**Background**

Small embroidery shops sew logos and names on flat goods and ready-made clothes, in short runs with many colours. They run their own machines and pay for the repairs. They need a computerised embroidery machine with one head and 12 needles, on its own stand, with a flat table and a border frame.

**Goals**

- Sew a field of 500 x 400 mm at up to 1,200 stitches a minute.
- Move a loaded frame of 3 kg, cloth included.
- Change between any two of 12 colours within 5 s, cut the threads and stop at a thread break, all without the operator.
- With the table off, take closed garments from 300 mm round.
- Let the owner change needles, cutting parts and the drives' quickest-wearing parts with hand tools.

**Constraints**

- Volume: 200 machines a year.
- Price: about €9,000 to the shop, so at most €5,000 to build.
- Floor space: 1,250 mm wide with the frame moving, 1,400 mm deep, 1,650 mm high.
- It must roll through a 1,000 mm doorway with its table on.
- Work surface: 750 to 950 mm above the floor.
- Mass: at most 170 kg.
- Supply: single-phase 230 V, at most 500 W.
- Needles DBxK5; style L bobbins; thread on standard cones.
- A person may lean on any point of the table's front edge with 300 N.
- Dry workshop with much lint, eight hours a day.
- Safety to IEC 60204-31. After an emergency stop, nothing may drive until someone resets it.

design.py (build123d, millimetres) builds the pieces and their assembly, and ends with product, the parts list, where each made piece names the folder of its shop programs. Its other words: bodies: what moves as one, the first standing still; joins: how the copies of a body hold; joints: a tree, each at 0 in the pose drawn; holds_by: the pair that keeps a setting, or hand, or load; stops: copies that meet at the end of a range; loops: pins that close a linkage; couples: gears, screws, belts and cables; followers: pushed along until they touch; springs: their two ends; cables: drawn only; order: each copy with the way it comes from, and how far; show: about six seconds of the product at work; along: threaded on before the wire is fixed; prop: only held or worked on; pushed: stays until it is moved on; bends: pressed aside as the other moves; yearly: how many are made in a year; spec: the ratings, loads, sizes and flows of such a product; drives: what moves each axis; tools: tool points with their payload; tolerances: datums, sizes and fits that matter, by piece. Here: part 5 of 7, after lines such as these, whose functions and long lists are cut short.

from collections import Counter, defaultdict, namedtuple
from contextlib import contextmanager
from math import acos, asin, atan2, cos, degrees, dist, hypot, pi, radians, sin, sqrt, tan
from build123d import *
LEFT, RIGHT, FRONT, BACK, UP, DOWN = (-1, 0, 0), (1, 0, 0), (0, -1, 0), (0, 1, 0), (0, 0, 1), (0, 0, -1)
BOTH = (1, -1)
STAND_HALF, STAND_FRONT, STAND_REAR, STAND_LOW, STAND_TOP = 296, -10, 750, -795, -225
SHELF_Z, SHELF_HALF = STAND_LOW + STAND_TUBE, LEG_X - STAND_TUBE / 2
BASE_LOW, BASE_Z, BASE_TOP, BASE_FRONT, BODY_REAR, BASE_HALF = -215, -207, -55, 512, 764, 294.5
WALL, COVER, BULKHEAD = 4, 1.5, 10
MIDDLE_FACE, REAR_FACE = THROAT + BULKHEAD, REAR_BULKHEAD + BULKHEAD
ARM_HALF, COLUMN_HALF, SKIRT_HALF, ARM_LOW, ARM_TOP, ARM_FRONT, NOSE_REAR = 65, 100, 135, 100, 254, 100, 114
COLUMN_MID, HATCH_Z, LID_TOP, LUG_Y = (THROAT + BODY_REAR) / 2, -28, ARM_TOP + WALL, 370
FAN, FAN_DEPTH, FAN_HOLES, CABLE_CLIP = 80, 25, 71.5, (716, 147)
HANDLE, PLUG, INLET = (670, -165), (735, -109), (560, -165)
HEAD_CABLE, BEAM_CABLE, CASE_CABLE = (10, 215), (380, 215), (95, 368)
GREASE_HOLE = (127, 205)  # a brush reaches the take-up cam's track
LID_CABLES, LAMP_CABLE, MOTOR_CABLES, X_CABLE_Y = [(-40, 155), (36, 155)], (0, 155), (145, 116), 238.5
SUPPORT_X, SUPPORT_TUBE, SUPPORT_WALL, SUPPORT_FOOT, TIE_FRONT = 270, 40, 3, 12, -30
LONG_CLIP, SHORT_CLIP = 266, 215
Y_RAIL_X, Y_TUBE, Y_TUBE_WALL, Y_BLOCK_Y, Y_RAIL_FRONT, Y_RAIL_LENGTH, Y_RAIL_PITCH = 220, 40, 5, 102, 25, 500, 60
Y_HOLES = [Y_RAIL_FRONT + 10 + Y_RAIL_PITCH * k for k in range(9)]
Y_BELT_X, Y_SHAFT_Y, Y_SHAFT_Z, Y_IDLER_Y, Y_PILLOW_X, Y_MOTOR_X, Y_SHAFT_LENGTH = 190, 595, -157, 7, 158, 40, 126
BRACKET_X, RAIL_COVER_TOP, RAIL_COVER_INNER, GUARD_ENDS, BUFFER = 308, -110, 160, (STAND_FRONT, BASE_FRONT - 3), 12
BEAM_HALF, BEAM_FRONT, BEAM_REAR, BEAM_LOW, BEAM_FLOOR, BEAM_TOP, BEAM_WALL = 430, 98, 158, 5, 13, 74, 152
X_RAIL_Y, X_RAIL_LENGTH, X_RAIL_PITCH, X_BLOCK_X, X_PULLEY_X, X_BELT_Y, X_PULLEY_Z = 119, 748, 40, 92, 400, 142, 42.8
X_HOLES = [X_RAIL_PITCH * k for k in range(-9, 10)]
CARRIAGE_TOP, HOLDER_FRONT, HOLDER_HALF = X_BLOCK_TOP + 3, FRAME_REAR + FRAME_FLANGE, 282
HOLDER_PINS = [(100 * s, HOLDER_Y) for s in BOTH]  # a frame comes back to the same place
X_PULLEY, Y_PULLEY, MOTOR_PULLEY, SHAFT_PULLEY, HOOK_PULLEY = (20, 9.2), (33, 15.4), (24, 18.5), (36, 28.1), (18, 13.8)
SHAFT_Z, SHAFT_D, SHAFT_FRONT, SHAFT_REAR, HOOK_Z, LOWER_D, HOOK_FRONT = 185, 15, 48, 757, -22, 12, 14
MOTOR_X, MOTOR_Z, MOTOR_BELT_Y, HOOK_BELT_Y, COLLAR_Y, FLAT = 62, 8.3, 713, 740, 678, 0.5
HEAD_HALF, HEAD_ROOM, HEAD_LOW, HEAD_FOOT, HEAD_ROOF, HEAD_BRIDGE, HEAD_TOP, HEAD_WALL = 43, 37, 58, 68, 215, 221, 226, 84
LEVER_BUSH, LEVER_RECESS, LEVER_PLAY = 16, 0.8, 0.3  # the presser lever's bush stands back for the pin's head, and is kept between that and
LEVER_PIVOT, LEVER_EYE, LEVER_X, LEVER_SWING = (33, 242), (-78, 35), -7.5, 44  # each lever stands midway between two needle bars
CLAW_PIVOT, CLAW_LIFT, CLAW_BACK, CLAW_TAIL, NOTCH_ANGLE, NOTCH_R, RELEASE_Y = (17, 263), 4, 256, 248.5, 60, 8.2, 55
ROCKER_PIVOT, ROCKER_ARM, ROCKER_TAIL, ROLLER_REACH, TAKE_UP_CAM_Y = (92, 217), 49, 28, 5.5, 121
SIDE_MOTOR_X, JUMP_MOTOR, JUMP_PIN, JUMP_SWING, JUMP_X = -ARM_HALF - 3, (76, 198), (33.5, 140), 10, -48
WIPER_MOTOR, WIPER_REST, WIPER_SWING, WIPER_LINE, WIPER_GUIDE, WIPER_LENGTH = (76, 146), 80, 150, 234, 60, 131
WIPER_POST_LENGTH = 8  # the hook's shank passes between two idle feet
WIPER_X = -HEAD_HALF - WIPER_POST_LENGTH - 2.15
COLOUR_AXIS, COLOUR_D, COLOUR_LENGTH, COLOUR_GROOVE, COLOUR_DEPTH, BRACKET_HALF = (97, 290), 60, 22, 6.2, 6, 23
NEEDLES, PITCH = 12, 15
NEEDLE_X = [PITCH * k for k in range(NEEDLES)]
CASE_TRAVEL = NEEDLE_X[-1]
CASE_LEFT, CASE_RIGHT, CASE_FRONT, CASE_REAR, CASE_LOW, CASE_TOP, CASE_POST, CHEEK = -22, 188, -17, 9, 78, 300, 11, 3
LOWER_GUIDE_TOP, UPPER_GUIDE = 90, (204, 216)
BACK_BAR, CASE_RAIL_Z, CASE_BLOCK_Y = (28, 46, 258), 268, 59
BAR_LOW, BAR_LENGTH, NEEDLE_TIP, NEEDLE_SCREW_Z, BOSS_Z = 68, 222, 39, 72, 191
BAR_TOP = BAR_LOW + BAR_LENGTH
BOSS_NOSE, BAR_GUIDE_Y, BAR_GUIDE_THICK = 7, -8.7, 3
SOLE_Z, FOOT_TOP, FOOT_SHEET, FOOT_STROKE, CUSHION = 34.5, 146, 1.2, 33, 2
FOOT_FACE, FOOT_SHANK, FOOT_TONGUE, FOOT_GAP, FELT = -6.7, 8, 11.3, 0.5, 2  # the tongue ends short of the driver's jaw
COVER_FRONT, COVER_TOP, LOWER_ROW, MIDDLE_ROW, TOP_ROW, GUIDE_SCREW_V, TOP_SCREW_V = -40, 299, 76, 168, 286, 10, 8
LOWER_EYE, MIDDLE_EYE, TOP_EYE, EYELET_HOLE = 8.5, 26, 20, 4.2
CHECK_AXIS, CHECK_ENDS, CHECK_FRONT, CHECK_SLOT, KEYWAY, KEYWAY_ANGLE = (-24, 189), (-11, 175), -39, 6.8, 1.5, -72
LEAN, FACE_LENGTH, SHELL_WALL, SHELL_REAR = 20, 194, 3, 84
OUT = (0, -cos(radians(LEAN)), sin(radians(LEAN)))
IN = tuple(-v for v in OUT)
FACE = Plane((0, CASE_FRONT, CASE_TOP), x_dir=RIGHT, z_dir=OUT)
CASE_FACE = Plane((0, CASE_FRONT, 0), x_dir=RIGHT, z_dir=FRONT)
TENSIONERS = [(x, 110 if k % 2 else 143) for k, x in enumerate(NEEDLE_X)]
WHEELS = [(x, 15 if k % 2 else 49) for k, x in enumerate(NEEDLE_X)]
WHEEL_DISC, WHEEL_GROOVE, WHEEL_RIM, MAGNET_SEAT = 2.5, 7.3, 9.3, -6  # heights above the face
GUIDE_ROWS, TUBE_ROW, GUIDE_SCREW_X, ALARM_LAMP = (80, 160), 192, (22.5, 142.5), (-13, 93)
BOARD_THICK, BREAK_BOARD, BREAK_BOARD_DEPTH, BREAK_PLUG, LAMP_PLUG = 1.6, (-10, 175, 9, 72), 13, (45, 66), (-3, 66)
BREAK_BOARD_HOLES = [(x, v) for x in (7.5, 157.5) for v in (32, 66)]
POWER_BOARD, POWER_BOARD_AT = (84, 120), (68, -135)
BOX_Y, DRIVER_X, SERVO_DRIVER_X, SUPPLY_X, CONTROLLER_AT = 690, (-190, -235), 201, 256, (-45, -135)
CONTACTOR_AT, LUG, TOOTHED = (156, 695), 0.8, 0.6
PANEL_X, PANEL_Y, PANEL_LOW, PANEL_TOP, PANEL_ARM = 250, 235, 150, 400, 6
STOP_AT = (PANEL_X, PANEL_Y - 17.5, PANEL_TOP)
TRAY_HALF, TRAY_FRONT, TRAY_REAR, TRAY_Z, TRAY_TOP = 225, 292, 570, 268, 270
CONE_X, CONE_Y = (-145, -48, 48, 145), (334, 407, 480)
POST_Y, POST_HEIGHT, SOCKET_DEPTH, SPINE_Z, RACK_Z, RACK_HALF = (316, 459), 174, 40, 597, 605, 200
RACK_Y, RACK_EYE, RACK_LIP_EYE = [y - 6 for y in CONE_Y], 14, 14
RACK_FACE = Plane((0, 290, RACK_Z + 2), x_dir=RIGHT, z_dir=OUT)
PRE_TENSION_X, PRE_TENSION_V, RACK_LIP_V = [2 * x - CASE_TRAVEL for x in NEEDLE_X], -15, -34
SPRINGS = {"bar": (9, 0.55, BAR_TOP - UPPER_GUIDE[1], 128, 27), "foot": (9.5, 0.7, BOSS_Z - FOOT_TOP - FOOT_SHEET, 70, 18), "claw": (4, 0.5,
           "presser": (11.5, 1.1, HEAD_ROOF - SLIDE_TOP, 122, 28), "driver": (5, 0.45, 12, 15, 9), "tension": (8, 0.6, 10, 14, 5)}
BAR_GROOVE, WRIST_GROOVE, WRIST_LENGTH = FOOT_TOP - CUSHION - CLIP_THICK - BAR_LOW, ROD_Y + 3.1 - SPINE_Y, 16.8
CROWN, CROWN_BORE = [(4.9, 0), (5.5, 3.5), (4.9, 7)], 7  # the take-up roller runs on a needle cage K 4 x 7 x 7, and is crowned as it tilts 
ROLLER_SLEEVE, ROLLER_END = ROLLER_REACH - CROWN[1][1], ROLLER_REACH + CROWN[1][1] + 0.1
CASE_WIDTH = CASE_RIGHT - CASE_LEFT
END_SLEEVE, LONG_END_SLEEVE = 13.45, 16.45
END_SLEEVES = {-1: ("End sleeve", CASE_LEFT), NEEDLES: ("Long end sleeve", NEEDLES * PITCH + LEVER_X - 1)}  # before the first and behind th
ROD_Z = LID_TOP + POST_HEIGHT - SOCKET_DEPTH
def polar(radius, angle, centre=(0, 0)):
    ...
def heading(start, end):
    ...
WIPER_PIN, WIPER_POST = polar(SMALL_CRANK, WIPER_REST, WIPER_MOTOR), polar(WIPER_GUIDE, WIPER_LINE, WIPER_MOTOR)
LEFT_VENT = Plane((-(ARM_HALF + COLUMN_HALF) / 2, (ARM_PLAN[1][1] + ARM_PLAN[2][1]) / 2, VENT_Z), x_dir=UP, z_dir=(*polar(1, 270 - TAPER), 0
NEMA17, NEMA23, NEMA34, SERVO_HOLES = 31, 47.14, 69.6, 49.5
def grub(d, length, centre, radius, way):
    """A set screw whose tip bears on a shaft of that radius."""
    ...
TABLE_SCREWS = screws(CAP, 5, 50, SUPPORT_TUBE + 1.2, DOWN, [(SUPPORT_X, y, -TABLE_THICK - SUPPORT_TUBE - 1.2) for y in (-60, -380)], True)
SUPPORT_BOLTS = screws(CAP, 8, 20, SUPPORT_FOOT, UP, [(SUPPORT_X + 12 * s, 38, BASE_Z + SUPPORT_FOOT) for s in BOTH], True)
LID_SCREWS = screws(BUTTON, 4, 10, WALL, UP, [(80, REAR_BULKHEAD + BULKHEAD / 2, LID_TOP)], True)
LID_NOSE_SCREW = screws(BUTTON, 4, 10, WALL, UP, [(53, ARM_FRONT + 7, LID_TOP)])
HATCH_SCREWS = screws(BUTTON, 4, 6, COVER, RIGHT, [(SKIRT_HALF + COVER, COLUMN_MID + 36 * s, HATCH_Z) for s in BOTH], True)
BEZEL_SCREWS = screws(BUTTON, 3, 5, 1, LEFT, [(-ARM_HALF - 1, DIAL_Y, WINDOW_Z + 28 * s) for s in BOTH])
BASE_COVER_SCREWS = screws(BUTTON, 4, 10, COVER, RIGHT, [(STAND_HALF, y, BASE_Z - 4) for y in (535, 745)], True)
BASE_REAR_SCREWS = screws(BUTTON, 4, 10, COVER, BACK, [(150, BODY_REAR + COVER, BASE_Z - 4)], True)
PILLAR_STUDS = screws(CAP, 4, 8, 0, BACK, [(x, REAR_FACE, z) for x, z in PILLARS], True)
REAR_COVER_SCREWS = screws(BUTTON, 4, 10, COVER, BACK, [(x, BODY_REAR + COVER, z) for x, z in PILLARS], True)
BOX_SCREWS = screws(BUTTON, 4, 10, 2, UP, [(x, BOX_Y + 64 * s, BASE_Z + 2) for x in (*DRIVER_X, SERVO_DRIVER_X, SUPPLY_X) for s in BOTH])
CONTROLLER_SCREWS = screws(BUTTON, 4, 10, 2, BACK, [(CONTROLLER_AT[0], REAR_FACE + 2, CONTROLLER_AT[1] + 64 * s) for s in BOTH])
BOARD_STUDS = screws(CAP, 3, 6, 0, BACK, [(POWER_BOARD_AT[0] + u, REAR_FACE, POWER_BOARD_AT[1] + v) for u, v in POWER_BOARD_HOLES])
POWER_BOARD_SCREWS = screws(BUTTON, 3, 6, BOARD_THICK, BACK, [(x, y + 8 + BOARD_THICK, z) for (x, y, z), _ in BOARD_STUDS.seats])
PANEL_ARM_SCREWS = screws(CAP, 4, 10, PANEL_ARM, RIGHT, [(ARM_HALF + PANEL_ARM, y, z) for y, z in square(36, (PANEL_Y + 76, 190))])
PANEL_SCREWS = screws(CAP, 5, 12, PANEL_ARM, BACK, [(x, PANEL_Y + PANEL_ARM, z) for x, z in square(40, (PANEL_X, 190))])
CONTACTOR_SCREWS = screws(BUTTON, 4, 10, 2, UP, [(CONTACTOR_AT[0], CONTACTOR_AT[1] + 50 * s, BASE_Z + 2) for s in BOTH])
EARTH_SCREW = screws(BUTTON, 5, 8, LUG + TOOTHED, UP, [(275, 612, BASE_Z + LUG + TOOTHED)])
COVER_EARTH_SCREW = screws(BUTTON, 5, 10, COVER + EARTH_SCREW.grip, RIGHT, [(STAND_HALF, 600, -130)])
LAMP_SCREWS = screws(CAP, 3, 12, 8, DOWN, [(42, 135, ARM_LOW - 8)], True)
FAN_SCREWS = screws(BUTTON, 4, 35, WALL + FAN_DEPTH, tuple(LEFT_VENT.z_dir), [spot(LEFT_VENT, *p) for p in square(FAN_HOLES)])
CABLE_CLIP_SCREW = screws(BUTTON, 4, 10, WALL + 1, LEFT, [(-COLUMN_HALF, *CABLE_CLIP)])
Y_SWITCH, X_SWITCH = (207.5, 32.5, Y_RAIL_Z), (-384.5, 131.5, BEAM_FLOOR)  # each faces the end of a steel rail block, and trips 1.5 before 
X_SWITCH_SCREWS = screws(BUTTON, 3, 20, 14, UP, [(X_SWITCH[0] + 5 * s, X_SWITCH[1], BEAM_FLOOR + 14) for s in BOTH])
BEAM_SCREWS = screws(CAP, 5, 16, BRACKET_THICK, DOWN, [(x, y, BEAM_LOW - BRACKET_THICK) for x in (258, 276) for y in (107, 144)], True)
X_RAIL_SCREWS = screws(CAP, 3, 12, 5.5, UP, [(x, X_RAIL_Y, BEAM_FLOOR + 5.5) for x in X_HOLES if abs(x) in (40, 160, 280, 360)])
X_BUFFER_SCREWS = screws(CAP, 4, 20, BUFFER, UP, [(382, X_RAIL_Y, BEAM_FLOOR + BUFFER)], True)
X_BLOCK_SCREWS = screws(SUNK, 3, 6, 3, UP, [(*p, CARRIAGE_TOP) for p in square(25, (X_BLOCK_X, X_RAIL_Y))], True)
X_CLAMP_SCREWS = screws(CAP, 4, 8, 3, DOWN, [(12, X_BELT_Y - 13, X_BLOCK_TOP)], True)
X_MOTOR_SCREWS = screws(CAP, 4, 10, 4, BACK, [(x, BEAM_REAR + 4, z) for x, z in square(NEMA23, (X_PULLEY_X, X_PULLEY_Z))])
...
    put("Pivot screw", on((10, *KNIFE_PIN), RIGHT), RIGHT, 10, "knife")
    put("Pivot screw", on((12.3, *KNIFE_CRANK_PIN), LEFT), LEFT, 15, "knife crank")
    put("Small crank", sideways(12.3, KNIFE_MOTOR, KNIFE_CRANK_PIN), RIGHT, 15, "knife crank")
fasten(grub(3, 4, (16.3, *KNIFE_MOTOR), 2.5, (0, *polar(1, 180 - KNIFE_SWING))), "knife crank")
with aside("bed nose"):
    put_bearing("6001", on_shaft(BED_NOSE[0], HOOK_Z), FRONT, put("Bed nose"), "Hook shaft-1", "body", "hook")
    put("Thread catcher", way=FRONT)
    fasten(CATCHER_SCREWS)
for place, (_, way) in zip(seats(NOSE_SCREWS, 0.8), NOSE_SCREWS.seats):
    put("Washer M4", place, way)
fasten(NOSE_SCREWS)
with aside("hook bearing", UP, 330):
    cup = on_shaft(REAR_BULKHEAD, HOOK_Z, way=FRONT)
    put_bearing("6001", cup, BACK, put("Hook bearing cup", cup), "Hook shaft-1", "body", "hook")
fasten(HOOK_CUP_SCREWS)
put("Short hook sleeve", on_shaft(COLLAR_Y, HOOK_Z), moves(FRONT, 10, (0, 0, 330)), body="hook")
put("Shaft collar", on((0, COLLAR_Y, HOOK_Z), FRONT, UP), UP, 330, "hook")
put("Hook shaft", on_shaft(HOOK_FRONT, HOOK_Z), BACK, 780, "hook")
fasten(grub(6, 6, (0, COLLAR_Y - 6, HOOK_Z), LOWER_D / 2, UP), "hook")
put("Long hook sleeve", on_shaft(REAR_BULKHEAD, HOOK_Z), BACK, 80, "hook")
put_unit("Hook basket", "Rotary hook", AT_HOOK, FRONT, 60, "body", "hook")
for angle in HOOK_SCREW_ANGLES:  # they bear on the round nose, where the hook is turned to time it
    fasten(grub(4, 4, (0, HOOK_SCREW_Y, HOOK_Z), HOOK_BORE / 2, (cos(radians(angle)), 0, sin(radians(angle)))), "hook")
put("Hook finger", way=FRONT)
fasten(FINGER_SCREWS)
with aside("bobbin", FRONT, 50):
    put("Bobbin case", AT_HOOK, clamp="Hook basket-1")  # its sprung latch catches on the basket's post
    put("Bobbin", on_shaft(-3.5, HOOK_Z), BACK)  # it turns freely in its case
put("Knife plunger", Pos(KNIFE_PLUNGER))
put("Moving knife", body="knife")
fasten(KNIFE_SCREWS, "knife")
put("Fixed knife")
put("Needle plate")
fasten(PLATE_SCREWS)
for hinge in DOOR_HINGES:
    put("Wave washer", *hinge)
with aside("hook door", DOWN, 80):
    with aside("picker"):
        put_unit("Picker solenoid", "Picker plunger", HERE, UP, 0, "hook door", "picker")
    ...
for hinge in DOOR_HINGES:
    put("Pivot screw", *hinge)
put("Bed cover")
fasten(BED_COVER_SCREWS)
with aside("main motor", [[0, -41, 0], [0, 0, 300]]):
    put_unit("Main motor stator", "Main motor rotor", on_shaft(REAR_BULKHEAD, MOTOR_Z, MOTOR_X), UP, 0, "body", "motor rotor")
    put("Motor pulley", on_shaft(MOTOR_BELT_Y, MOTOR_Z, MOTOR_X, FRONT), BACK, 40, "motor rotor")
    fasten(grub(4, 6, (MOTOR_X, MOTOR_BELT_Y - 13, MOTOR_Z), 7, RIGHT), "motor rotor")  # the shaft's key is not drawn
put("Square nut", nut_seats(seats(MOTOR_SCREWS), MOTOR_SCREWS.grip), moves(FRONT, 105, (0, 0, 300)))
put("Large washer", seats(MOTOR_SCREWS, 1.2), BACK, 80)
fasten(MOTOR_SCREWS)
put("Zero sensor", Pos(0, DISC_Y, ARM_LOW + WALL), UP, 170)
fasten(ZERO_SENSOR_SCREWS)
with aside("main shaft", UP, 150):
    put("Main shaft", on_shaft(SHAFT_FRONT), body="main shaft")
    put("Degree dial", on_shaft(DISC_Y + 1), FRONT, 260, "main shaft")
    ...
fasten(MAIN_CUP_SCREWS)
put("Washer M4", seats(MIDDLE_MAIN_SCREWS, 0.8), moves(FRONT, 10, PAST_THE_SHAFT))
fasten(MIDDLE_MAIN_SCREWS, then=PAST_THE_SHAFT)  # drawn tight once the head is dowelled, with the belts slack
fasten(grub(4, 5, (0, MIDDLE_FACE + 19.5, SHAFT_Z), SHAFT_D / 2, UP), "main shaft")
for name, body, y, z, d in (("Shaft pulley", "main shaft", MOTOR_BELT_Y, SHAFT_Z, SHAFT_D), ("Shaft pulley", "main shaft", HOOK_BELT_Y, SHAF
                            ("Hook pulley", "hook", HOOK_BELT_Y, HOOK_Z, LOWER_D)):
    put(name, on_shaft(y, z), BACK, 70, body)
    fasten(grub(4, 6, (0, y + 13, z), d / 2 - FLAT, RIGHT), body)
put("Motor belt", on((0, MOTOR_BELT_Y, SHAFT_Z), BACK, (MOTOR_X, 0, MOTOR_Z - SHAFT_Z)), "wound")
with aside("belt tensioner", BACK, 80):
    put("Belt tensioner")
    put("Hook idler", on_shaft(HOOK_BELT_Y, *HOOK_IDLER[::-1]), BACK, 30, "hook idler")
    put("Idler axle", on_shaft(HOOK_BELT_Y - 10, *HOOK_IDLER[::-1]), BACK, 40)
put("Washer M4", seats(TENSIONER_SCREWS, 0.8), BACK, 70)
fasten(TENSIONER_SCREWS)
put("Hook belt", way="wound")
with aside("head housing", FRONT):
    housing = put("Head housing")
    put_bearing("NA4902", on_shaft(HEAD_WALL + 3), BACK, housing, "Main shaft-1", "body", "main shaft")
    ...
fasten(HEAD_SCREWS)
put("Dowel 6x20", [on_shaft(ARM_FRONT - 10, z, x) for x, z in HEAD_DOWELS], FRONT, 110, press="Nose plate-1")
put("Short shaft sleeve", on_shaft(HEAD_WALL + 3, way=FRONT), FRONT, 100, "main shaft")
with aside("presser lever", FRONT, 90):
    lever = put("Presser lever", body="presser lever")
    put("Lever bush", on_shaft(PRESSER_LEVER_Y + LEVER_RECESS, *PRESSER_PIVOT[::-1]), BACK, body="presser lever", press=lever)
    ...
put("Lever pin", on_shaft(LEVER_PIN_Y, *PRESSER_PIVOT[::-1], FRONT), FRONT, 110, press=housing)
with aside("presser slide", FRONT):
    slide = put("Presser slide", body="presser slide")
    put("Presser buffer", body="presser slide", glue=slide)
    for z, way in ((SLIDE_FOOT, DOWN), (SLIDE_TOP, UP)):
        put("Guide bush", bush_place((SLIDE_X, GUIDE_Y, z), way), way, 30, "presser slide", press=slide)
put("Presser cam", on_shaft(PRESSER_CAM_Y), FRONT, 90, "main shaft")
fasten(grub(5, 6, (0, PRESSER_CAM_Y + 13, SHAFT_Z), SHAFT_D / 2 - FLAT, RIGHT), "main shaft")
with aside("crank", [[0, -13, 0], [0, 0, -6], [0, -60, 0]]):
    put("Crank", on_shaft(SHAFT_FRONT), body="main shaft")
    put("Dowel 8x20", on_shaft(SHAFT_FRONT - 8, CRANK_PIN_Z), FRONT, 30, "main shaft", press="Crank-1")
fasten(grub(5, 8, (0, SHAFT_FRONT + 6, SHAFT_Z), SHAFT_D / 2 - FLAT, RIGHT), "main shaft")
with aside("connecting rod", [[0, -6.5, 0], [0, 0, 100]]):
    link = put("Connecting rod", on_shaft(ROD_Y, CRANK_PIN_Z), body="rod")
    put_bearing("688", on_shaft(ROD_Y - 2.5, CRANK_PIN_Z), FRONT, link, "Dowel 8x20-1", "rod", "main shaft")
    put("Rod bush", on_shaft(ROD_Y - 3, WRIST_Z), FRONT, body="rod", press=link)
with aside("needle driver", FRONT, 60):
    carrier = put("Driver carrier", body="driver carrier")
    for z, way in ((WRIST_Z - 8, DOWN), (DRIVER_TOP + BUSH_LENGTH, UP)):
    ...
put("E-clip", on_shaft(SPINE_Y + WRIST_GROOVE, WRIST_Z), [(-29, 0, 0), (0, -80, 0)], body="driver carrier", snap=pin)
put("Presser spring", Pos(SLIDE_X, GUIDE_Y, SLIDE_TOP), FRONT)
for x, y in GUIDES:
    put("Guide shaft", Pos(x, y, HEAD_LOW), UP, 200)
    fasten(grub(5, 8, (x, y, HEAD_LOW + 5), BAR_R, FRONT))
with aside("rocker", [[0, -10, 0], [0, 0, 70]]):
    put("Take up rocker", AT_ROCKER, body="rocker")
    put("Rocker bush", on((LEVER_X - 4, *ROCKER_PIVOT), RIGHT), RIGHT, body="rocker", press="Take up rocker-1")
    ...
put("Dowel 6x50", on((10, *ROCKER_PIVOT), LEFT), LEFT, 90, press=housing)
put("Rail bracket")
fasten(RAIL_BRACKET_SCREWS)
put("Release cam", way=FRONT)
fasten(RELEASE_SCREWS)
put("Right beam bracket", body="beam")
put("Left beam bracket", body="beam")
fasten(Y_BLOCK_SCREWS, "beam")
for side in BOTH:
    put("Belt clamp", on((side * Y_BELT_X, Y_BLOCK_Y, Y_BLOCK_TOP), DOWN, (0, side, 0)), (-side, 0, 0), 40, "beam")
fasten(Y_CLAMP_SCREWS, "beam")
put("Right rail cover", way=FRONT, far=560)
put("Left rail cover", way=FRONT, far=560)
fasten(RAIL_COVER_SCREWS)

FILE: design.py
with aside("beam", RIGHT, 800):
    put("X beam", body="beam")
    rail_place = Pos(0, X_RAIL_Y, BEAM_FLOOR)
    step([enter("X rail", rail_place, "beam"), *[enter("X rail block", rail_place * Pos(side * X_BLOCK_X, 0), "carriage") for side in BOTH]], UP, 70)
    fasten(X_RAIL_SCREWS, "beam")
    put("Buffer", seats(X_BUFFER_SCREWS, BUFFER), body="beam")
    fasten(X_BUFFER_SCREWS, "beam")
    put("Home switch", Pos(X_SWITCH), body="beam")
    fasten(X_SWITCH_SCREWS, "beam")
    with aside("carriage"):
        put("Carriage plate", body="carriage")
        put("Belt clamp", Pos(0, X_BELT_Y, CARRIAGE_TOP), body="carriage")
        fasten(X_CLAMP_SCREWS, "carriage")
    fasten(X_BLOCK_SCREWS, "carriage")
    put_unit("X motor stator", "X motor rotor", on_shaft(BEAM_REAR, X_PULLEY_Z, X_PULLEY_X, FRONT), BACK, 50, "beam", "x pulley")
    fasten(X_MOTOR_SCREWS, "beam")
    put("X pulley", on((X_PULLEY_X, X_BELT_Y, X_PULLEY_Z), FRONT, UP), FRONT, 70, "x pulley")
    fasten(grub(4, 5, (X_PULLEY_X, X_BELT_Y - 13, X_PULLEY_Z), 4 - FLAT, UP), "x pulley")
    put("Idler slide", way=BACK, body="beam")
    put("Washer M4", seats(X_IDLER_SCREWS, 0.8), BACK, body="beam")
    fasten(X_IDLER_SCREWS, "beam")
    put("X idler", on_shaft(X_BELT_Y, X_PULLEY_Z, -X_PULLEY_X), FRONT, 70, "x idler")
    put("Idler axle", on_shaft(BEAM_WALL, X_PULLEY_Z, -X_PULLEY_X, FRONT), FRONT, 70, "beam")
    put("X belt", on((X_PULLEY_X, X_BELT_Y, X_PULLEY_Z), BACK, LEFT), "wound", body="beam")
    put("X motor cover", way=BACK, far=100, body="beam")
    fasten(X_COVER_SCREWS, "beam")
    put("Beam cord grip", on((X_PULLEY_X - 32, X_CABLE_Y, X_PULLEY_Z), LEFT), LEFT, 20, "beam", snap="X motor cover-1")
    put("Beam cover", body="beam")
    fasten(HOOD_SCREWS, "beam")
    put("Beam end cap", HERE, RIGHT, body="beam")
    put("Beam end cap", Pos(-2 * BEAM_HALF - 2, 0), LEFT, body="beam")
    fasten(END_CAP_SCREWS, "beam")
    fasten(JACK_SCREW, "beam")
fasten(BEAM_SCREWS, "beam")

# Needle case. The first needle is the selected one: its bar, foot and lever are links of their own.
# The other eleven move in the same way when they are selected; here they count as part of the case
CASE, CLAWS, LEVERS = "needle case", [f"claw {k + 1}" for k in range(NEEDLES)], {}
CLAW_SEATS = [(x + LEVER_X, LEVER_PIVOT[0], CLAW_BACK + SPRINGS["claw"][2] - SPRINGS["claw" if x else "lifted claw"][2]) for x in NEEDLE_X]


def each_needle(name, z, way, far, first):
    return put(name, [Pos(0, 0, z)], way, far, first) + put(name, [Pos(x, 0, z) for x in NEEDLE_X[1:]], way, far, CASE)


def thread_guide(name, place, reach, shift=0, face=CASE_FACE):
    """A guide on the face of the case or of the tension base, with its ceramic eyelets."""
    place = face.location * place
    with aside(f"{name.lower()} {len(PLACES[name]) + 1}", tuple(face.z_dir)):
        put("Eyelet", [place * on((x + shift, 1, reach), BACK) for x in NEEDLE_X], tuple(face.y_dir), 10, CASE, glue=put(name, place, body=CASE))


with aside("needle case", [[5.5, 0, 0], [0, -120, 0]]):
    case = put("Needle case", body=CASE)
    for z, way in ((CASE_LOW, DOWN), (UPPER_GUIDE[1], UP)):
        put("Guide bush", [bush_place((x, 0, z), way) for x in NEEDLE_X], way, 100, CASE, press=case)
    put("Oil felt", [Pos(0, 0, z) for z in (LOWER_GUIDE_TOP, UPPER_GUIDE[0] - FELT)], FRONT, 40, CASE, glue=case)
    put("Guide strip", way=BACK, body=CASE)
    fasten(STRIP_SCREWS, CASE)
    each_needle("Presser foot", 0, FRONT, 40, "presser foot")
    each_needle("Foot spring", FOOT_TOP + FOOT_SHEET, FRONT, 30, "presser foot")
    each_needle("Bar boss", BOSS_Z, FRONT, 40, "needle bar")
    FOOT_CUSHIONS = each_needle("Bar cushion", FOOT_TOP - CUSHION, BACK, 30, "needle bar")
    for k, bar in enumerate(each_needle("Needle bar", BAR_LOW, UP, 240, "needle bar")):
        put("E-clip", on((NEEDLE_X[k], 0, BAR_LOW + BAR_GROOVE), UP, FRONT), BACK, 30, CASE if k else "needle bar", snap=bar)
    each_needle("Bar spring", UPPER_GUIDE[1], UP, 100, CASE)
    each_needle("Bar screw, locking patch", BAR_TOP, UP, 30, "needle bar")
    put("Foot guide", way=FRONT, body=CASE)
    fasten(FOOT_GUIDE_SCREWS, CASE)
    put("Guide spacer", seats(BAR_GUIDE_SCREWS, BAR_GUIDE_SCREWS.grip), FRONT, body=CASE)
    put("Bar guide", way=FRONT, body=CASE)
    fasten(BAR_GUIDE_SCREWS, CASE)
    each_needle("Bar cushion", CASE_LOW - CUSHION, [[0, 0, -12], [0, 30, 0]], 0, "needle bar")
    each_needle("Needle clamp", BAR_LOW, [[0, 0, -12], [0, 30, 0]], 0, "needle bar")
    each_needle("Needle", NEEDLE_TIP, DOWN, 50, "needle bar")
    for pattern in (BOSS_SCREWS, NEEDLE_SCREWS):
        fasten(pattern, "needle bar", lambda point: point[0] == 0)
        fasten(pattern, CASE, lambda point: point[0] > 0)
    put("Case cheek", Pos(CASE_WIDTH + CHEEK, 0), RIGHT, body=CASE)
    with aside("take-up levers", UP):
        put("Take up shaft", on((CASE_LEFT, *LEVER_PIVOT), RIGHT), body=CASE)
        for k in range(NEEDLES, -2, -1):
            name, x = END_SLEEVES.get(k, ("Take up hub", PITCH * k + LEVER_X - 1))
            place, body = on((x, *LEVER_PIVOT), RIGHT), CASE if k else "take-up"
            hub = put(name, place, LEFT, PITCH * k + 35, body)
            if 0 <= k < NEEDLES:
                LEVERS[k] = put("Take up lever", place, LEFT, PITCH * k + 35, body, press=hub)
                put("Lever eyelet", place * Pos(*LEVER_EYE), LEFT, 10, body, glue=LEVERS[k])
    with aside("claws", [(0, *polar(3, NOTCH_ANGLE)), (0, 0, 80)]):
        put("Take up shaft", on((CASE_LEFT, *CLAW_PIVOT), RIGHT), body=CASE)
        for k in range(-1, NEEDLES + 1):
            name, x = END_SLEEVES.get(k, ("Lever claw", PITCH * k + LEVER_X - 1))
            place, far = on((x, *CLAW_PIVOT), RIGHT), CASE_WIDTH - PITCH * k
            if 0 <= k < NEEDLES:
                put(name, place * Rot(0, 0, 0 if k else CLAW_LIFT), RIGHT, far, CLAWS[k])
                put("Claw sleeve", place * Pos(0, 0, 2.05), RIGHT, far, CASE)
            else:
                put(name, place, RIGHT, far, CASE)
    CLAW_SPRINGS = put("Lifted claw spring", [Pos(CLAW_SEATS[0])], UP, 60, CASE) + put("Claw spring", [Pos(q) for q in CLAW_SEATS[1:]], UP, 60, CASE)
    with aside("back bar", UP, 60):
        put("Back bar", body=CASE)
        COLOUR_PINS = put("Dowel 6x20", [on_shaft(52, COLOUR_AXIS[1], x) for x in NEEDLE_X], BACK, 20, CASE, press="Back bar-1")
    put("Case cheek", way=LEFT, body=CASE)
    fasten(LEFT_CHEEK_SCREWS, CASE)
    fasten(RIGHT_CHEEK_SCREWS, CASE)
    put_unit("Case rail block", "Case rail", on_shaft(BACK_BAR[1], CASE_RAIL_Z), BACK, 60, "body", CASE)
    fasten(CASE_RAIL_SCREWS, CASE)
    BENCH[-1][-1]["aside"] = {"Case rail block-1": (3 * PITCH, 0, 0)}
    CASE_STOPS = fasten(CASE_STOP_SCREWS, CASE)
fasten(CASE_BLOCK_SCREWS)
put("Lower gib", way=LEFT, far=80)

fasten(GIB_SCREWS)
LIP_UP = Pos(CASE_TRAVEL, 0) * Rot(0, 0, 180)
put("Faceplate", way=FRONT, body=CASE)
thread_guide("Lower thread guide", Pos(0, LOWER_ROW), LOWER_EYE)
put("Holding spring", CASE_FACE.location * Pos(0, LOWER_ROW + GUIDE_SCREW_V, 1), FRONT, body=CASE)
thread_guide("Middle thread guide", Pos(0, MIDDLE_ROW), MIDDLE_EYE, LEVER_X)
with aside("check springs", FRONT):
    put("Check shaft", on((CHECK_ENDS[0], *CHECK_AXIS), RIGHT) * Rot(0, 0, KEYWAY_ANGLE), body=CASE)
    for x in NEEDLE_X:
        put("Check sleeve", on((x + CHECK_ENDS[0], *CHECK_AXIS), RIGHT), RIGHT, CHECK_ENDS[1] + 20 - x, CASE)
        put("Check spring", on((x, *CHECK_AXIS), RIGHT), RIGHT, CHECK_ENDS[1] + 10 - x, CASE)
    put("Short check sleeve", on((CHECK_ENDS[1], *CHECK_AXIS), LEFT), RIGHT, 10, CASE)
    put("Check guide", way=FRONT, body=CASE)
    for pattern in CHECK_SCREWS:
        fasten(pattern, CASE)
put("Take up cover", way=FRONT, body=CASE)
thread_guide("Top thread guide", Pos(0, TOP_ROW, 3), TOP_EYE)
for pattern in (FACEPLATE_SCREWS, LOWER_GUIDE_SCREWS, MIDDLE_GUIDE_SCREWS, TAKE_UP_COVER_SCREWS, TOP_GUIDE_SCREWS):
    fasten(pattern, CASE)

# Jump and wiper
with aside("jump and wiper", LEFT):
    put("Side motor plate")
    for centre, body in ((JUMP_MOTOR, "jump lever"), (WIPER_MOTOR, "wiper crank")):
        put_unit("Stepper stator", "Stepper rotor", on((SIDE_MOTOR_X, *centre), RIGHT), LEFT, 40, "body", body)
    fasten(SIDE_MOTOR_SCREWS)
    for name, x, centre, pin, body in (("Jump lever", JUMP_X, JUMP_MOTOR, JUMP_PIN, "jump lever"), ("Small crank", WIPER_X, WIPER_MOTOR, WIPER_PIN, "wiper crank")):
        put(name, sideways(x - 8.15, centre, pin), RIGHT, body=body)
        fasten(grub(3, 4, (x - 4.15, *centre), 2.5, (0, *polar(1, heading(centre, pin) + 90))), body)
    put("Dowel 4x40", on((JUMP_X - 8, *JUMP_PIN), RIGHT), RIGHT, body="jump lever", press="Jump lever-1")
    put("Wiper hook", sideways(WIPER_X, WIPER_PIN, WIPER_POST), RIGHT, body="wiper")
    put("Pivot screw", on((WIPER_X - 0.15, *WIPER_PIN), RIGHT), RIGHT, body="wiper crank")
fasten(SIDE_PLATE_SCREWS)
put("Pivot screw", on((-HEAD_HALF - WIPER_POST_LENGTH, *WIPER_POST), LEFT), LEFT, 20)
put("Jump cover", way=LEFT)
fasten(JUMP_COVER_SCREWS)
put("Holder pillar", [on((CASE_LEFT - CHEEK, *q), LEFT) for q in THREAD_HOLDER_HOLES], LEFT, 20, CASE)
with aside("thread holder", [(0, 0, -14), (0, -120, 0)]):
    put("Holder tape", way=FRONT, body=CASE, glue=put("Thread holder", body=CASE))
for pattern in THREAD_HOLDER_SCREWS:
    fasten(pattern, CASE)

# Colour change
with aside("colour cam", [[0, 5.6, 0], [0, 0, 28], [0, 20, 0], [0, 0, 80]]):  # pressed on the bench, where a sleeve through the ear backs the inner ring
    put_bearing("696", on((BRACKET_HALF, *COLOUR_AXIS), RIGHT), LEFT, put("Bearing ear"), "Colour shaft-1", "body", "colour cam")
    put("Colour shaft", on((2 - BRACKET_HALF, *COLOUR_AXIS), RIGHT, UP), LEFT, body="colour cam")
    put("Colour cam", on((-COLOUR_LENGTH / 2, *COLOUR_AXIS), RIGHT, FRONT), LEFT, body="colour cam")
    fasten(grub(5, 8, (27 - COLOUR_LENGTH / 2, *COLOUR_AXIS), 5.99, UP), "colour cam")
fasten(BEARING_EAR_SCREWS)
with aside("colour motor", LEFT):  # its shaft slides into the colour shaft
    put("Motor ear")
    put_unit("Stepper stator", "Stepper rotor", on((-BRACKET_HALF - 4, *COLOUR_AXIS), RIGHT), LEFT, 40, "body", "colour cam")
    fasten(COLOUR_MOTOR_SCREWS)
    put("Colour cover", way=LEFT)
    fasten(COLOUR_COVER_SCREWS)
fasten(MOTOR_EAR_SCREWS)
fasten(grub(3, 4, (7 - BRACKET_HALF, *COLOUR_AXIS), 2.5, UP), "colour cam")
put("Needle position encoder", on((BRACKET_HALF + 8, *COLOUR_AXIS), RIGHT), RIGHT)
fasten(POSITION_SCREWS)


def tensioners(places, body):  # the knobs screw along their studs; they are given no joints
    """Stud, discs, spring and knob on each place of a face."""
    for name, w in (("Tension stud", 0), ("Tension discs", 3), ("Tension spring", 6), ("Tension knob", 13)):
        put(name, [place * Pos(0, 0, w) for place in places], OUT, 40, body)


# Tension base
with aside("tension base"):
    put("Tension plate", body=CASE)
    put("Board standoff", [place * Rot(180, 0, 0) for place in on_face(BREAK_BOARD_HOLES, -SHELL_WALL)], OUT, 20, CASE, press="Tension plate-1")
    for s in (SHELL_SCREWS, FACE_GUIDE_SCREWS, FACE_STUDS, SHELL_BACK_SCREWS):
        put(f"Clinch nut M{s.d}", nut_seats(seats(s), s.grip + 2), moves(s.seats[0][1], -14, (300, 0, 0)), body=CASE, press="Tension plate-1")
    put("Tension shell", FACE.location, OUT, 110, CASE)
    fasten(SHELL_SCREWS, CASE)
    for row in GUIDE_ROWS:
        thread_guide("Upper thread guide", Pos(0, row), WHEEL_GROOVE, face=FACE)
    put("Tube bar", FACE.location * Pos(0, TUBE_ROW) * LIP_UP, OUT, body=CASE)
    fasten(FACE_GUIDE_SCREWS, CASE)
    put("Tube ferrule", [place * Rot(-90, 0, 0) for place in on_face([(x, TUBE_ROW) for x in NEEDLE_X], 9)], tuple(FACE.y_dir), 20, CASE, snap="Tube bar-1")
    put("Alarm lamp", on_face([ALARM_LAMP]), OUT, body=CASE, glue="Tension shell-1")
    tensioners(on_face(TENSIONERS), CASE)
    wheels = put("Sensing wheel", on_face(WHEELS), OUT, 30, CASE)  # the running thread turns them; they are given no joints
    put("Ring magnet", on_face(WHEELS, MAGNET_SEAT - 3), moves(IN, 7, (0, 110, 70)), body=CASE, press=wheels)
    put("Push on clip", on_face(WHEELS, MAGNET_SEAT - 3.3), moves(IN, 5, (0, 110, 70)), body=CASE, clamp=wheels)
    put("Thread break board", FACE.location * Pos(0, 0, -BREAK_BOARD_DEPTH - BOARD_THICK), [(0, 30, 0), (0, 0, 50), (0, 100, 0)], body=CASE)
    fasten(BREAK_BOARD_SCREWS, CASE, then=(0, 110, 70))
fasten(TENSION_FOOT_SCREWS, CASE, then=(0, 90, 130))
put("Tension back", way=[(0, 1, 0), (0, 30, 60), (0, 60, 0)], body=CASE)
fasten(SHELL_BACK_SCREWS, CASE)
put("Thin cord grip", on_shaft(SHELL_REAR + 1, *CASE_CABLE[::-1]), BACK, 20, CASE, snap="Tension back-1")

# Electrics and covers
put("Stepper driver", [Pos(x, BOX_Y, BASE_Z) for x in DRIVER_X])
put("Servo driver", Pos(SERVO_DRIVER_X, BOX_Y, BASE_Z))
put("Power supply", Pos(SUPPLY_X, BOX_Y, BASE_Z))
fasten(BOX_SCREWS)
put("Contactor", Pos(*CONTACTOR_AT, BASE_Z))
fasten(CONTACTOR_SCREWS)
put("Toothed washer", seats(EARTH_SCREW, EARTH_SCREW.grip))  # both bite into spots that are masked from the powder coat
put("Earth lug", seats(EARTH_SCREW, LUG))
fasten(EARTH_SCREW)
put("Controller", on_shaft(REAR_FACE, *CONTROLLER_AT[::-1]), BACK, 80)
fasten(CONTROLLER_SCREWS)
put("Board spacer", seats(BOARD_STUDS), BACK, 80)
put("Power board", on_shaft(REAR_FACE + 8, *POWER_BOARD_AT[::-1]), BACK, 80)
fasten(POWER_BOARD_SCREWS)
put("Cover pillar", seats(PILLAR_STUDS), BACK, 80)
with aside("inlet cover", UP, 180):
    inlet_cover = put("Right base cover")
    put("Toothed washer", seats(COVER_EARTH_SCREW, COVER + TOOTHED), LEFT, 200)
    put("Earth lug", seats(COVER_EARTH_SCREW, COVER_EARTH_SCREW.grip), LEFT, 200)
    fasten(COVER_EARTH_SCREW, nuts=True, then=(0, 0, -100))
for side, cover in zip(BOTH, (inlet_cover, put("Left base cover", far=180))):
    out = (side, 0, 0)
    put("Recessed handle", on((side * STAND_HALF, *HANDLE), out), out, snap=cover)
    put("Blanking plug", on((side * STAND_HALF, *PLUG), out), out, snap=cover)
    with aside(f"hatch {side}", out):
        hatch, inward = put("Hatch", HERE if side > 0 else half_turn(COLUMN_MID)), (-side, 0, 0)
        put("Clinch nut M3", on((side * SKIRT_HALF, COLUMN_MID, HATCH_Z), inward), inward, press=hatch)
    put("Hatch knob", on((side * (SKIRT_HALF + COVER), COLUMN_MID, HATCH_Z), out), out)
put("Mains inlet", on((STAND_HALF, *INLET), RIGHT), RIGHT, snap=inlet_cover)
put("Dial window", way=LEFT, glue="Dial bezel-1")
put("Dial bezel", way=LEFT)
put("Work lamp", way=LEFT, far=130)
put("Fan", LEFT_VENT.offset(-WALL).location, UP, 110)
put("Cable clip", on((WALL - COLUMN_HALF, *CABLE_CLIP), RIGHT), UP, 130)
for pattern in (FAN_SCREWS, CABLE_CLIP_SCREW):
    fasten(pattern, nuts=True, then=(0, 0, 130))
put("Cord grip", on((ARM_HALF, *BEAM_CABLE), RIGHT), RIGHT, 20, snap="Right arm side-1")
put("Grease plug", on((ARM_HALF, *GREASE_HOLE), RIGHT), RIGHT, 20, snap="Right arm side-1")
put("Side grommet", on((ARM_HALF, PANEL_Y - 20, 135), RIGHT), RIGHT, 20, snap="Right arm side-1")
put("Side grommet", on((-ARM_HALF, *MOTOR_CABLES), LEFT), LEFT, 20, snap="Left arm side-1")
put("Side grommet", on((*LAMP_CABLE, ARM_LOW), DOWN), DOWN, 20, snap="Arm floor-1")
put("Panel arm", way=RIGHT)
screen, panel = put_unit("Panel screen", "Touch panel", HERE, UP, 300, "body", "body")
JOINS.append([screen, panel, "glue"])  # bonded by the panel's maker
put("Emergency stop button", Pos(STOP_AT))
for pattern in (BASE_COVER_SCREWS, BASE_REAR_SCREWS, HATCH_SCREWS, BEZEL_SCREWS, LAMP_SCREWS, PANEL_ARM_SCREWS, PANEL_SCREWS):
    fasten(pattern)

# Lid, cone tray and thread rack
with aside("lid", [[0, 32, 0], [0, 0, 60]]):
    put("Arm lid")
    put("Rack post", [Pos(0, y, LID_TOP) for y in POST_Y])
    fasten(POST_SCREWS)
    put("Side grommet", [Pos(*q, LID_TOP) for q in LID_CABLES], snap="Arm lid-1")
    put("Cord grip", Pos(*HEAD_CABLE, LID_TOP), snap="Arm lid-1")
fasten(LID_SCREWS)
fasten(LID_NOSE_SCREW)
put("Rear cover", way=BACK)
fasten(REAR_COVER_SCREWS)
put("Colour knob", on((BRACKET_HALF + 22, *COLOUR_AXIS), RIGHT), RIGHT, 30, "colour cam")
fasten(grub(4, 10, (BRACKET_HALF + 26, *COLOUR_AXIS), 3, BACK), "colour cam")
put("Tray spacer", seats(TRAY_SCREWS, TRAY_TOP - LID_TOP))
with aside("cone tray", UP, 200):
    put("Cone tray")
    put("Cone pin", seats(PIN_STUDS))
    put("Nut M4", nut_seats(seats(PIN_STUDS), 2), DOWN)
fasten(TRAY_SCREWS)
put("Rack rod", [Pos(0, y, ROD_Z) for y in POST_Y])
for y in POST_Y:
    fasten(grub(5, 8, (0, y, LID_TOP + POST_HEIGHT - 17), 8, RIGHT))
put("Rack spine")
fasten(SPINE_SCREWS)
for y in RACK_Y:
    bar = put("Rack bar", Pos(0, y, RACK_Z))
    put("Eyelet", [Pos(x, y + RACK_EYE, RACK_Z + 2) for x in CONE_X], glue=bar)
    put("Eyelet", [on((x, y + 2, RACK_Z + RACK_LIP_EYE), BACK) for x in PRE_TENSION_X], BACK, 10, glue=bar)
put("Pre tension bar")
fasten(RACK_SCREWS)
put("Rack ferrule", [place * Rot(90, 0, 0) for place in on_face([(x, RACK_LIP_V - 2) for x in PRE_TENSION_X], 10, RACK_FACE)], tuple(-FACE.y_dir), 20, snap="Pre tension bar-1")
tensioners(on_face([(x, PRE_TENSION_V) for x in PRE_TENSION_X], 0, RACK_FACE), "body")
put("Nut M4", nut_seats(seats(RACK_STUDS), 2), moves(IN, 6, (0, 0, -60)))

# Table, border frame and the work
for word, place in (("right", HERE), ("left", Pos(-2 * SUPPORT_X, 0))):
    with aside(f"{word} table support", FRONT):
        put("Table arm", place, weld=put("Table post", place, weld=put("Post foot", place)))
fasten(SUPPORT_BOLTS)
with aside("table", FRONT, 520):
    put("Table")
    put("Edge band", way="wound", glue="Table-1")  # ironed on round the edge
    put("Table insert", seats(TABLE_SCREWS, TABLE_SCREWS.grip), DOWN)
put("Large washer", seats(TABLE_SCREWS, 1.2), DOWN)
fasten(TABLE_SCREWS)
with aside("border frame", FRONT, 600):
    rear_bar = put("Rear frame bar", FRAME_SIDES[0], body="carriage")
    side_bars = put("Side frame bar", FRAME_SIDES[2:], FRONT, body="carriage", weld=rear_bar)
    front_bar = put("Front frame bar", FRAME_SIDES[1], FRONT, body="carriage", weld=tuple(side_bars))
    with aside("frame holder", BACK):
        put("Dowel 6x16", [Pos(*q, CARRIAGE_TOP - 15.5) for q in HOLDER_PINS], body="carriage", press=put("Frame holder", body="carriage"))
    fasten(FRAME_SCREWS, "carriage")
    put("Cloth", body="carriage")
    for place, bar in zip(FRAME_SIDES, (rear_bar, front_bar, *side_bars)):
        name, length = ("Short clip", SHORT_CLIP) if bar in side_bars else ("Long clip", LONG_CLIP)
        put(name, [place * Pos(side * (length / 2 + 1.5), 0) for side in BOTH], UP, 30, "carriage", clamp=bar)  # they grip the ridge through the cloth
put("Thumb screw", seats(HOLDER_SCREWS), UP, 14, "carriage")
CONES = ("Olive", 0, 0), ("Pink", 0, 1), ("Beige", 1, 1), ("Lime", 2, 0), ("Tan", 2, 1), ("Black", 2, 2)
for name, column, row in CONES:
    put(f"{name} thread cone", Pos(CONE_X[column], CONE_Y[row], TRAY_TOP), UP, 45, rests="Cone tray-1")
put("Spare hoop", Pos(-10, 480, SHELF_Z), UP, 30, rests="Shelf-1")


def copies(name, piece):
    return [place * piece for place in PLACES[name]]


def screw_copies(name):
    return copies(name, screw(*SCREW_KINDS[name][:3]))


if __name__ == "__main__":
    assembly = Compound(children=[
        *copies("Lower rail", make_lower_rail()),  # Lower rail
        *copies("Rivet nut", ring(6, 9, 14)),  # Rivet nut
        *copies("Short crush sleeve", ring(11, 16, 64)),  # Short crush sleeve
        *copies("Stand leg", make_stand_leg()),  # Stand leg
        *copies("Upper rail", make_upper_rail()),  # Upper rail
        *copies("Long crush sleeve", ring(11, 16, 66)),  # Long crush sleeve
        *copies("Nut M8", nut(8)),  # Nut M8
        *copies("Castor fork", make_castor_fork()),  # Castor fork
        *copies("Castor wheel", make_castor_wheel()),  # Castor wheel
        *copies("Levelling foot", make_levelling_foot()),  # Levelling foot
        *copies("Nut M12", nut(12)),  # Nut M12
        *copies("Cross rail", make_cross_rail()),  # Cross rail
        *copies("Shelf", make_shelf()),  # Shelf
        *copies("Rubber pad", ring(11, 40, 10)),  # Rubber pad
        *copies("Base plate", make_base_plate()),  # Base plate
        *copies("Y motor plate", make_y_motor_plate()),  # Y motor plate
        *copies("Right side tube", make_right_side_tube()),  # Right side tube

        *copies("Left side tube", make_left_side_tube()),  # Left side tube
        *copies("Belt guard", make_belt_guard()),  # Belt guard
        *copies("Front tie", make_front_tie()),  # Front tie
        *copies("Base girder", make_base_girder()),  # Base girder
        *copies("Table post", make_table_post()),  # Table post
        *copies("Post foot", make_post_foot()),  # Post foot
        *copies("Table arm", make_table_arm()),  # Table arm
        *copies("Column front", make_column_front()),  # Column front
        *copies("Column rear", make_column_rear()),  # Column rear
        *copies("Bed channel", make_bed_channel()),  # Bed channel
        *copies("Column skirt", make_column_skirt()),  # Column skirt
        *copies("Arm floor", make_arm_floor()),  # Arm floor
        *copies("Nose plate", make_nose_plate()),  # Nose plate
        *copies("Right arm side", make_right_arm_side()),  # Right arm side
        *copies("Left arm side", make_left_arm_side()),  # Left arm side
        *copies("Lid lug", make_lid_lug()),  # Lid lug
        *copies("Throat gusset", make_throat_gusset()),  # Throat gusset
        *copies("Nut M10", nut(10)),  # Nut M10
        *copies("Y motor stator", motor(86, 80, 73, NEMA34, 5.5, 12, 8)),  # Y motor stator
        *copies("Y motor rotor", rotor(86, 80, 12, 32, 32)),  # Y motor rotor
        *copies("Square nut", make_square_nut()),  # Square nut
        *copies("Shaft coupling", make_shaft_coupling()),  # Shaft coupling
        *copies("Pillow block", make_pillow_block()),  # Pillow block
        *copies("Bearing 6001 outer ring", outer_ring("6001")),  # Bearing 6001 outer ring
        *copies("Bearing 6001 inner ring", inner_ring("6001")),  # Bearing 6001 inner ring
        *copies("Y shaft", make_y_shaft()),  # Y shaft
        *copies("Y pulley", pulley(Y_PULLEY, 12, 24)),  # Y pulley
        *copies("Idler block", make_idler_block()),  # Idler block
        *copies("Y idler", pulley(Y_PULLEY, 8)),  # Y idler
        *copies("Idler axle", shoulder_screw(8, 20, 6, 11, 13, 5.5)),  # Idler axle
        *copies("Y rail", profile_rail(15, 15, (Y_RAIL_FRONT, Y_RAIL_FRONT + Y_RAIL_LENGTH), Y_HOLES, 4.5, 7.5, 9.7)),  # Y rail
        *copies("Y rail block", rail_block((15, 15), 61, 34, 4.3, 28, 26, 4)),  # Y rail block
        *copies("Washer M4", ring(4.3, 9, 0.8)),  # Washer M4
        *copies("Y belt", belt(Y_PULLEY, Y_PULLEY, Y_SHAFT_Y - Y_IDLER_Y)),  # Y belt
        *copies("Home switch", make_home_switch()),  # Home switch
        *copies("Buffer", ring(4.5, 15, BUFFER)),  # Buffer
        *copies("Stepper stator", motor(42, 40, 22, NEMA17, 3, 5)),  # Stepper stator
        *copies("Stepper rotor", rotor(42, 40, 5, 19)),  # Stepper rotor
        *copies("Knife carrier", make_knife_carrier()),  # Knife carrier
        *copies("Knife rod", make_knife_rod()),  # Knife rod
        *copies("Pivot screw", shoulder_screw(4, 2.3, 3, 5, 7, 2)),  # Pivot screw
        *copies("Small crank", make_small_crank()),  # Small crank
        *copies("Bed nose", make_bed_nose()),  # Bed nose
        *copies("Thread catcher", make_thread_catcher()),  # Thread catcher
        *copies("Hook bearing cup", make_hook_bearing_cup()),  # Hook bearing cup
        *copies("Short hook sleeve", ring(LOWER_D + 0.1, 16, 4)),  # Short hook sleeve
        *copies("Shaft collar", lathe_piece(SHAFT_COLLAR, (6, 6))),  # Shaft collar
        *copies("Hook shaft", make_hook_shaft()),  # Hook shaft
        *copies("Long hook sleeve", ring(LOWER_D + 0.1, 16, 41)),  # Long hook sleeve
        *copies("Hook basket", make_hook_basket()),  # Hook basket
        *copies("Rotary hook", make_rotary_hook()),  # Rotary hook
        *copies("Hook finger", make_hook_finger()),  # Hook finger
        *copies("Bobbin case", make_bobbin_case()),  # Bobbin case
        *copies("Bobbin", ring(6, 20.6, 8.8)),  # Bobbin
        *copies("Knife plunger", make_knife_plunger()),  # Knife plunger
        *copies("Moving knife", make_moving_knife()),  # Moving knife
        *copies("Fixed knife", make_fixed_knife()),  # Fixed knife
        *copies("Needle plate", make_needle_plate()),  # Needle plate
        *copies("Wave washer", ring(4.3, 9, 0.5)),  # Wave washer
        *copies("Picker solenoid", make_picker_solenoid()),  # Picker solenoid
        *copies("Picker plunger", make_picker_plunger()),  # Picker plunger
        *copies("Picker", make_picker()),  # Picker
        *copies("Hook door", make_hook_door()),  # Hook door
        *copies("Bed cover", make_bed_cover()),  # Bed cover
        *copies("Main motor stator", motor(60, 100, 50, SERVO_HOLES, 5.5, 14, 6)),  # Main motor stator
        *copies("Main motor rotor", rotor(60, 100, 14, 30)),  # Main motor rotor
        *copies("Motor pulley", pulley(MOTOR_PULLEY, 14, 27)),  # Motor pulley
        *copies("Large washer", ring(5.3, 15, 1.2)),  # Large washer
        *copies("Zero sensor", make_zero_sensor()),  # Zero sensor
        *copies("Main shaft", make_main_shaft()),  # Main shaft
        *copies("Degree dial", make_degree_dial()),  # Degree dial
        *copies("Zero disc", make_zero_disc()),  # Zero disc
        *copies("Take up cam", make_take_up_cam()),  # Take up cam
        *copies("Long shaft sleeve", ring(SHAFT_D + 0.1, 20, TAKE_UP_CAM_Y - ARM_FRONT)),  # Long shaft sleeve
        *copies("Main bearing cup", make_main_bearing_cup()),  # Main bearing cup
        *copies("Bearing 6004 outer ring", outer_ring("6004")),  # Bearing 6004 outer ring
        *copies("Bearing 6004 inner ring", inner_ring("6004")),  # Bearing 6004 inner ring
        *copies("Adapter bush", make_adapter_bush()),  # Adapter bush
        *copies("Shaft pulley", pulley(SHAFT_PULLEY, 15, 28)),  # Shaft pulley
        *copies("Hook pulley", pulley(HOOK_PULLEY, 12, 24)),  # Hook pulley
        *copies("Motor belt", belt(SHAFT_PULLEY, MOTOR_PULLEY, hypot(MOTOR_X, SHAFT_Z - MOTOR_Z))),  # Motor belt
        *copies("Belt tensioner", make_belt_tensioner()),  # Belt tensioner
        *copies("Hook idler", pulley(HOOK_PULLEY, 8)),  # Hook idler
        *copies("Hook belt", make_hook_belt()),  # Hook belt
        *copies("Head housing", make_head_housing()),  # Head housing
        *copies("Bearing NA4902 outer ring", outer_ring("NA4902")),  # Bearing NA4902 outer ring
        *copies("Bearing NA4902 inner ring", inner_ring("NA4902")),  # Bearing NA4902 inner ring
        *copies("Lever pin", make_lever_pin()),  # Lever pin
        *copies("Oil wick", lathe_piece(rect(0, 1.55, 0, HEAD_BRIDGE - HEAD_ROOF))),  # Oil wick
        *copies("Wiper post", hex_spacer(3, WIPER_POST_LENGTH, 7)),  # Wiper post
        *copies("Short shaft sleeve", ring(SHAFT_D + 0.1, 20, 7)),  # Short shaft sleeve
        *copies("Presser cam", make_presser_cam()),  # Presser cam
        *copies("Presser lever", make_presser_lever()),  # Presser lever
        *copies("Lever bush", ring(8.03, 12.03, LEVER_BUSH)),  # Lever bush
        *copies("Presser link", make_presser_link()),  # Presser link
        *copies("Presser guide", make_presser_guide()),  # Presser guide
        *copies("Guide bush", make_guide_bush()),  # Guide bush
        *copies("Presser slide", make_presser_slide()),  # Presser slide
        *copies("Presser buffer", make_presser_buffer()),  # Presser buffer
        *copies("Dowel 6x16", dowel(6, 16)),  # Dowel 6x16
        *copies("Presser roller", ring(6, 15, 5)),  # Presser roller
        *copies("Crank", make_crank()),  # Crank
        *copies("Connecting rod", make_connecting_rod()),  # Connecting rod
        *copies("Bearing 688 outer ring", outer_ring("688")),  # Bearing 688 outer ring
        *copies("Bearing 688 inner ring", inner_ring("688")),  # Bearing 688 inner ring
        *copies("Rod bush", ring(6, 9.03, 6)),  # Rod bush
        *copies("Dowel 8x20", dowel(8, 20)),  # Dowel 8x20
        *copies("Driver carrier", make_driver_carrier()),  # Driver carrier
        *copies("Wrist pin", make_wrist_pin()),  # Wrist pin
        *copies("Driver spring", make_driver_spring()),  # Driver spring
        *copies("Needle driver", make_needle_driver()),  # Needle driver
        *copies("E-clip", make_e_clip()),  # E-clip
        *copies("Presser spring", make_presser_spring()),  # Presser spring
        *copies("Guide shaft", make_guide_shaft()),  # Guide shaft
        *copies("Take up rocker", make_take_up_rocker()),  # Take up rocker
        *copies("Rocker bush", ring(6.03, 9.03, 8)),  # Rocker bush
        *copies("Roller sleeve", ring(4.1, 8, ROLLER_SLEEVE)),  # Roller sleeve
        *copies("Needle cage", ring(4, CROWN_BORE, 7)),  # Needle cage
        *copies("Take up roller", make_take_up_roller()),  # Take up roller
        *copies("Roller pin", make_roller_pin()),  # Roller pin
        *copies("Dowel 6x50", dowel(6, 50)),  # Dowel 6x50
        *copies("Rail bracket", make_rail_bracket()),  # Rail bracket
        *copies("Release cam", make_release_cam()),  # Release cam
        *copies("Right beam bracket", make_right_beam_bracket()),  # Right beam bracket
        *copies("Left beam bracket", make_left_beam_bracket()),  # Left beam bracket
        *copies("Belt clamp", make_belt_clamp()),  # Belt clamp
        *copies("Right rail cover", make_right_rail_cover()),  # Right rail cover
        *copies("Left rail cover", make_left_rail_cover()),  # Left rail cover
        *copies("X beam", make_x_beam()),  # X beam
        *copies("X rail", profile_rail(15, 10, (-X_RAIL_LENGTH / 2, X_RAIL_LENGTH / 2), X_HOLES, 3.5, 6, 5.5)),  # X rail
        *copies("X rail block", rail_block((15, 10), 59, 32, 4, 16, 25, 3)),  # X rail block
        *copies("Carriage plate", make_carriage_plate()),  # Carriage plate
        *copies("X motor stator", motor(56, 76, 38.1, NEMA23, 5, 8, 4)),  # X motor stator
        *copies("X motor rotor", make_x_motor_rotor()),  # X motor rotor
        *copies("X pulley", pulley(X_PULLEY, 8, 18)),  # X pulley
        *copies("X idler", pulley(X_PULLEY, 8)),  # X idler
        *copies("Idler slide", make_idler_slide()),  # Idler slide
        *copies("X belt", belt(X_PULLEY, X_PULLEY, 2 * X_PULLEY_X)),  # X belt
        *copies("X motor cover", make_x_motor_cover()),  # X motor cover
        *copies("Beam cord grip", grommet(2, 7)),  # Beam cord grip
        *copies("Beam cover", make_beam_cover()),  # Beam cover
        *copies("Beam end cap", make_beam_end_cap()),  # Beam end cap
        *copies("Needle case", make_needle_case()),  # Needle case
        *copies("Guide strip", make_guide_strip()),  # Guide strip
        *copies("Oil felt", make_oil_felt()),  # Oil felt
        *copies("Foot guide", make_foot_guide()),  # Foot guide
        *copies("Guide spacer", ring(3.2, 8, FOOT_FACE - BAR_GUIDE_Y)),  # Guide spacer
        *copies("Bar guide", make_bar_guide()),  # Bar guide
        *copies("Presser foot", make_presser_foot()),  # Presser foot
        *copies("Foot spring", make_foot_spring()),  # Foot spring
        *copies("Bar boss", make_bar_boss()),  # Bar boss
        *copies("Bar cushion", ring(7.2, 10.5, CUSHION)),  # Bar cushion
        *copies("Needle bar", make_needle_bar()),  # Needle bar
        *copies("Bar spring", make_bar_spring()),  # Bar spring
        *copies("Bar screw, locking patch", make_bar_screw()),  # Bar screw, locking patch
        *copies("Needle clamp", make_needle_clamp()),  # Needle clamp
        *copies("Needle", make_needle()),  # Needle
        *copies("Case cheek", make_case_cheek()),  # Case cheek
        *copies("Take up shaft", make_take_up_shaft()),  # Take up shaft
        *copies("End sleeve", ring(8, 15, END_SLEEVE)),  # End sleeve
        *copies("Long end sleeve", ring(8, 15, LONG_END_SLEEVE)),  # Long end sleeve
        *copies("Take up hub", make_take_up_hub()),  # Take up hub
        *copies("Take up lever", make_take_up_lever()),  # Take up lever
        *copies("Lever eyelet", lathe_piece(LEVER_EYELET)),  # Lever eyelet
        *copies("Lever claw", make_lever_claw()),  # Lever claw
        *copies("Claw sleeve", ring(8, 12, 12.9)),  # Claw sleeve
        *copies("Claw spring", make_claw_spring()),  # Claw spring
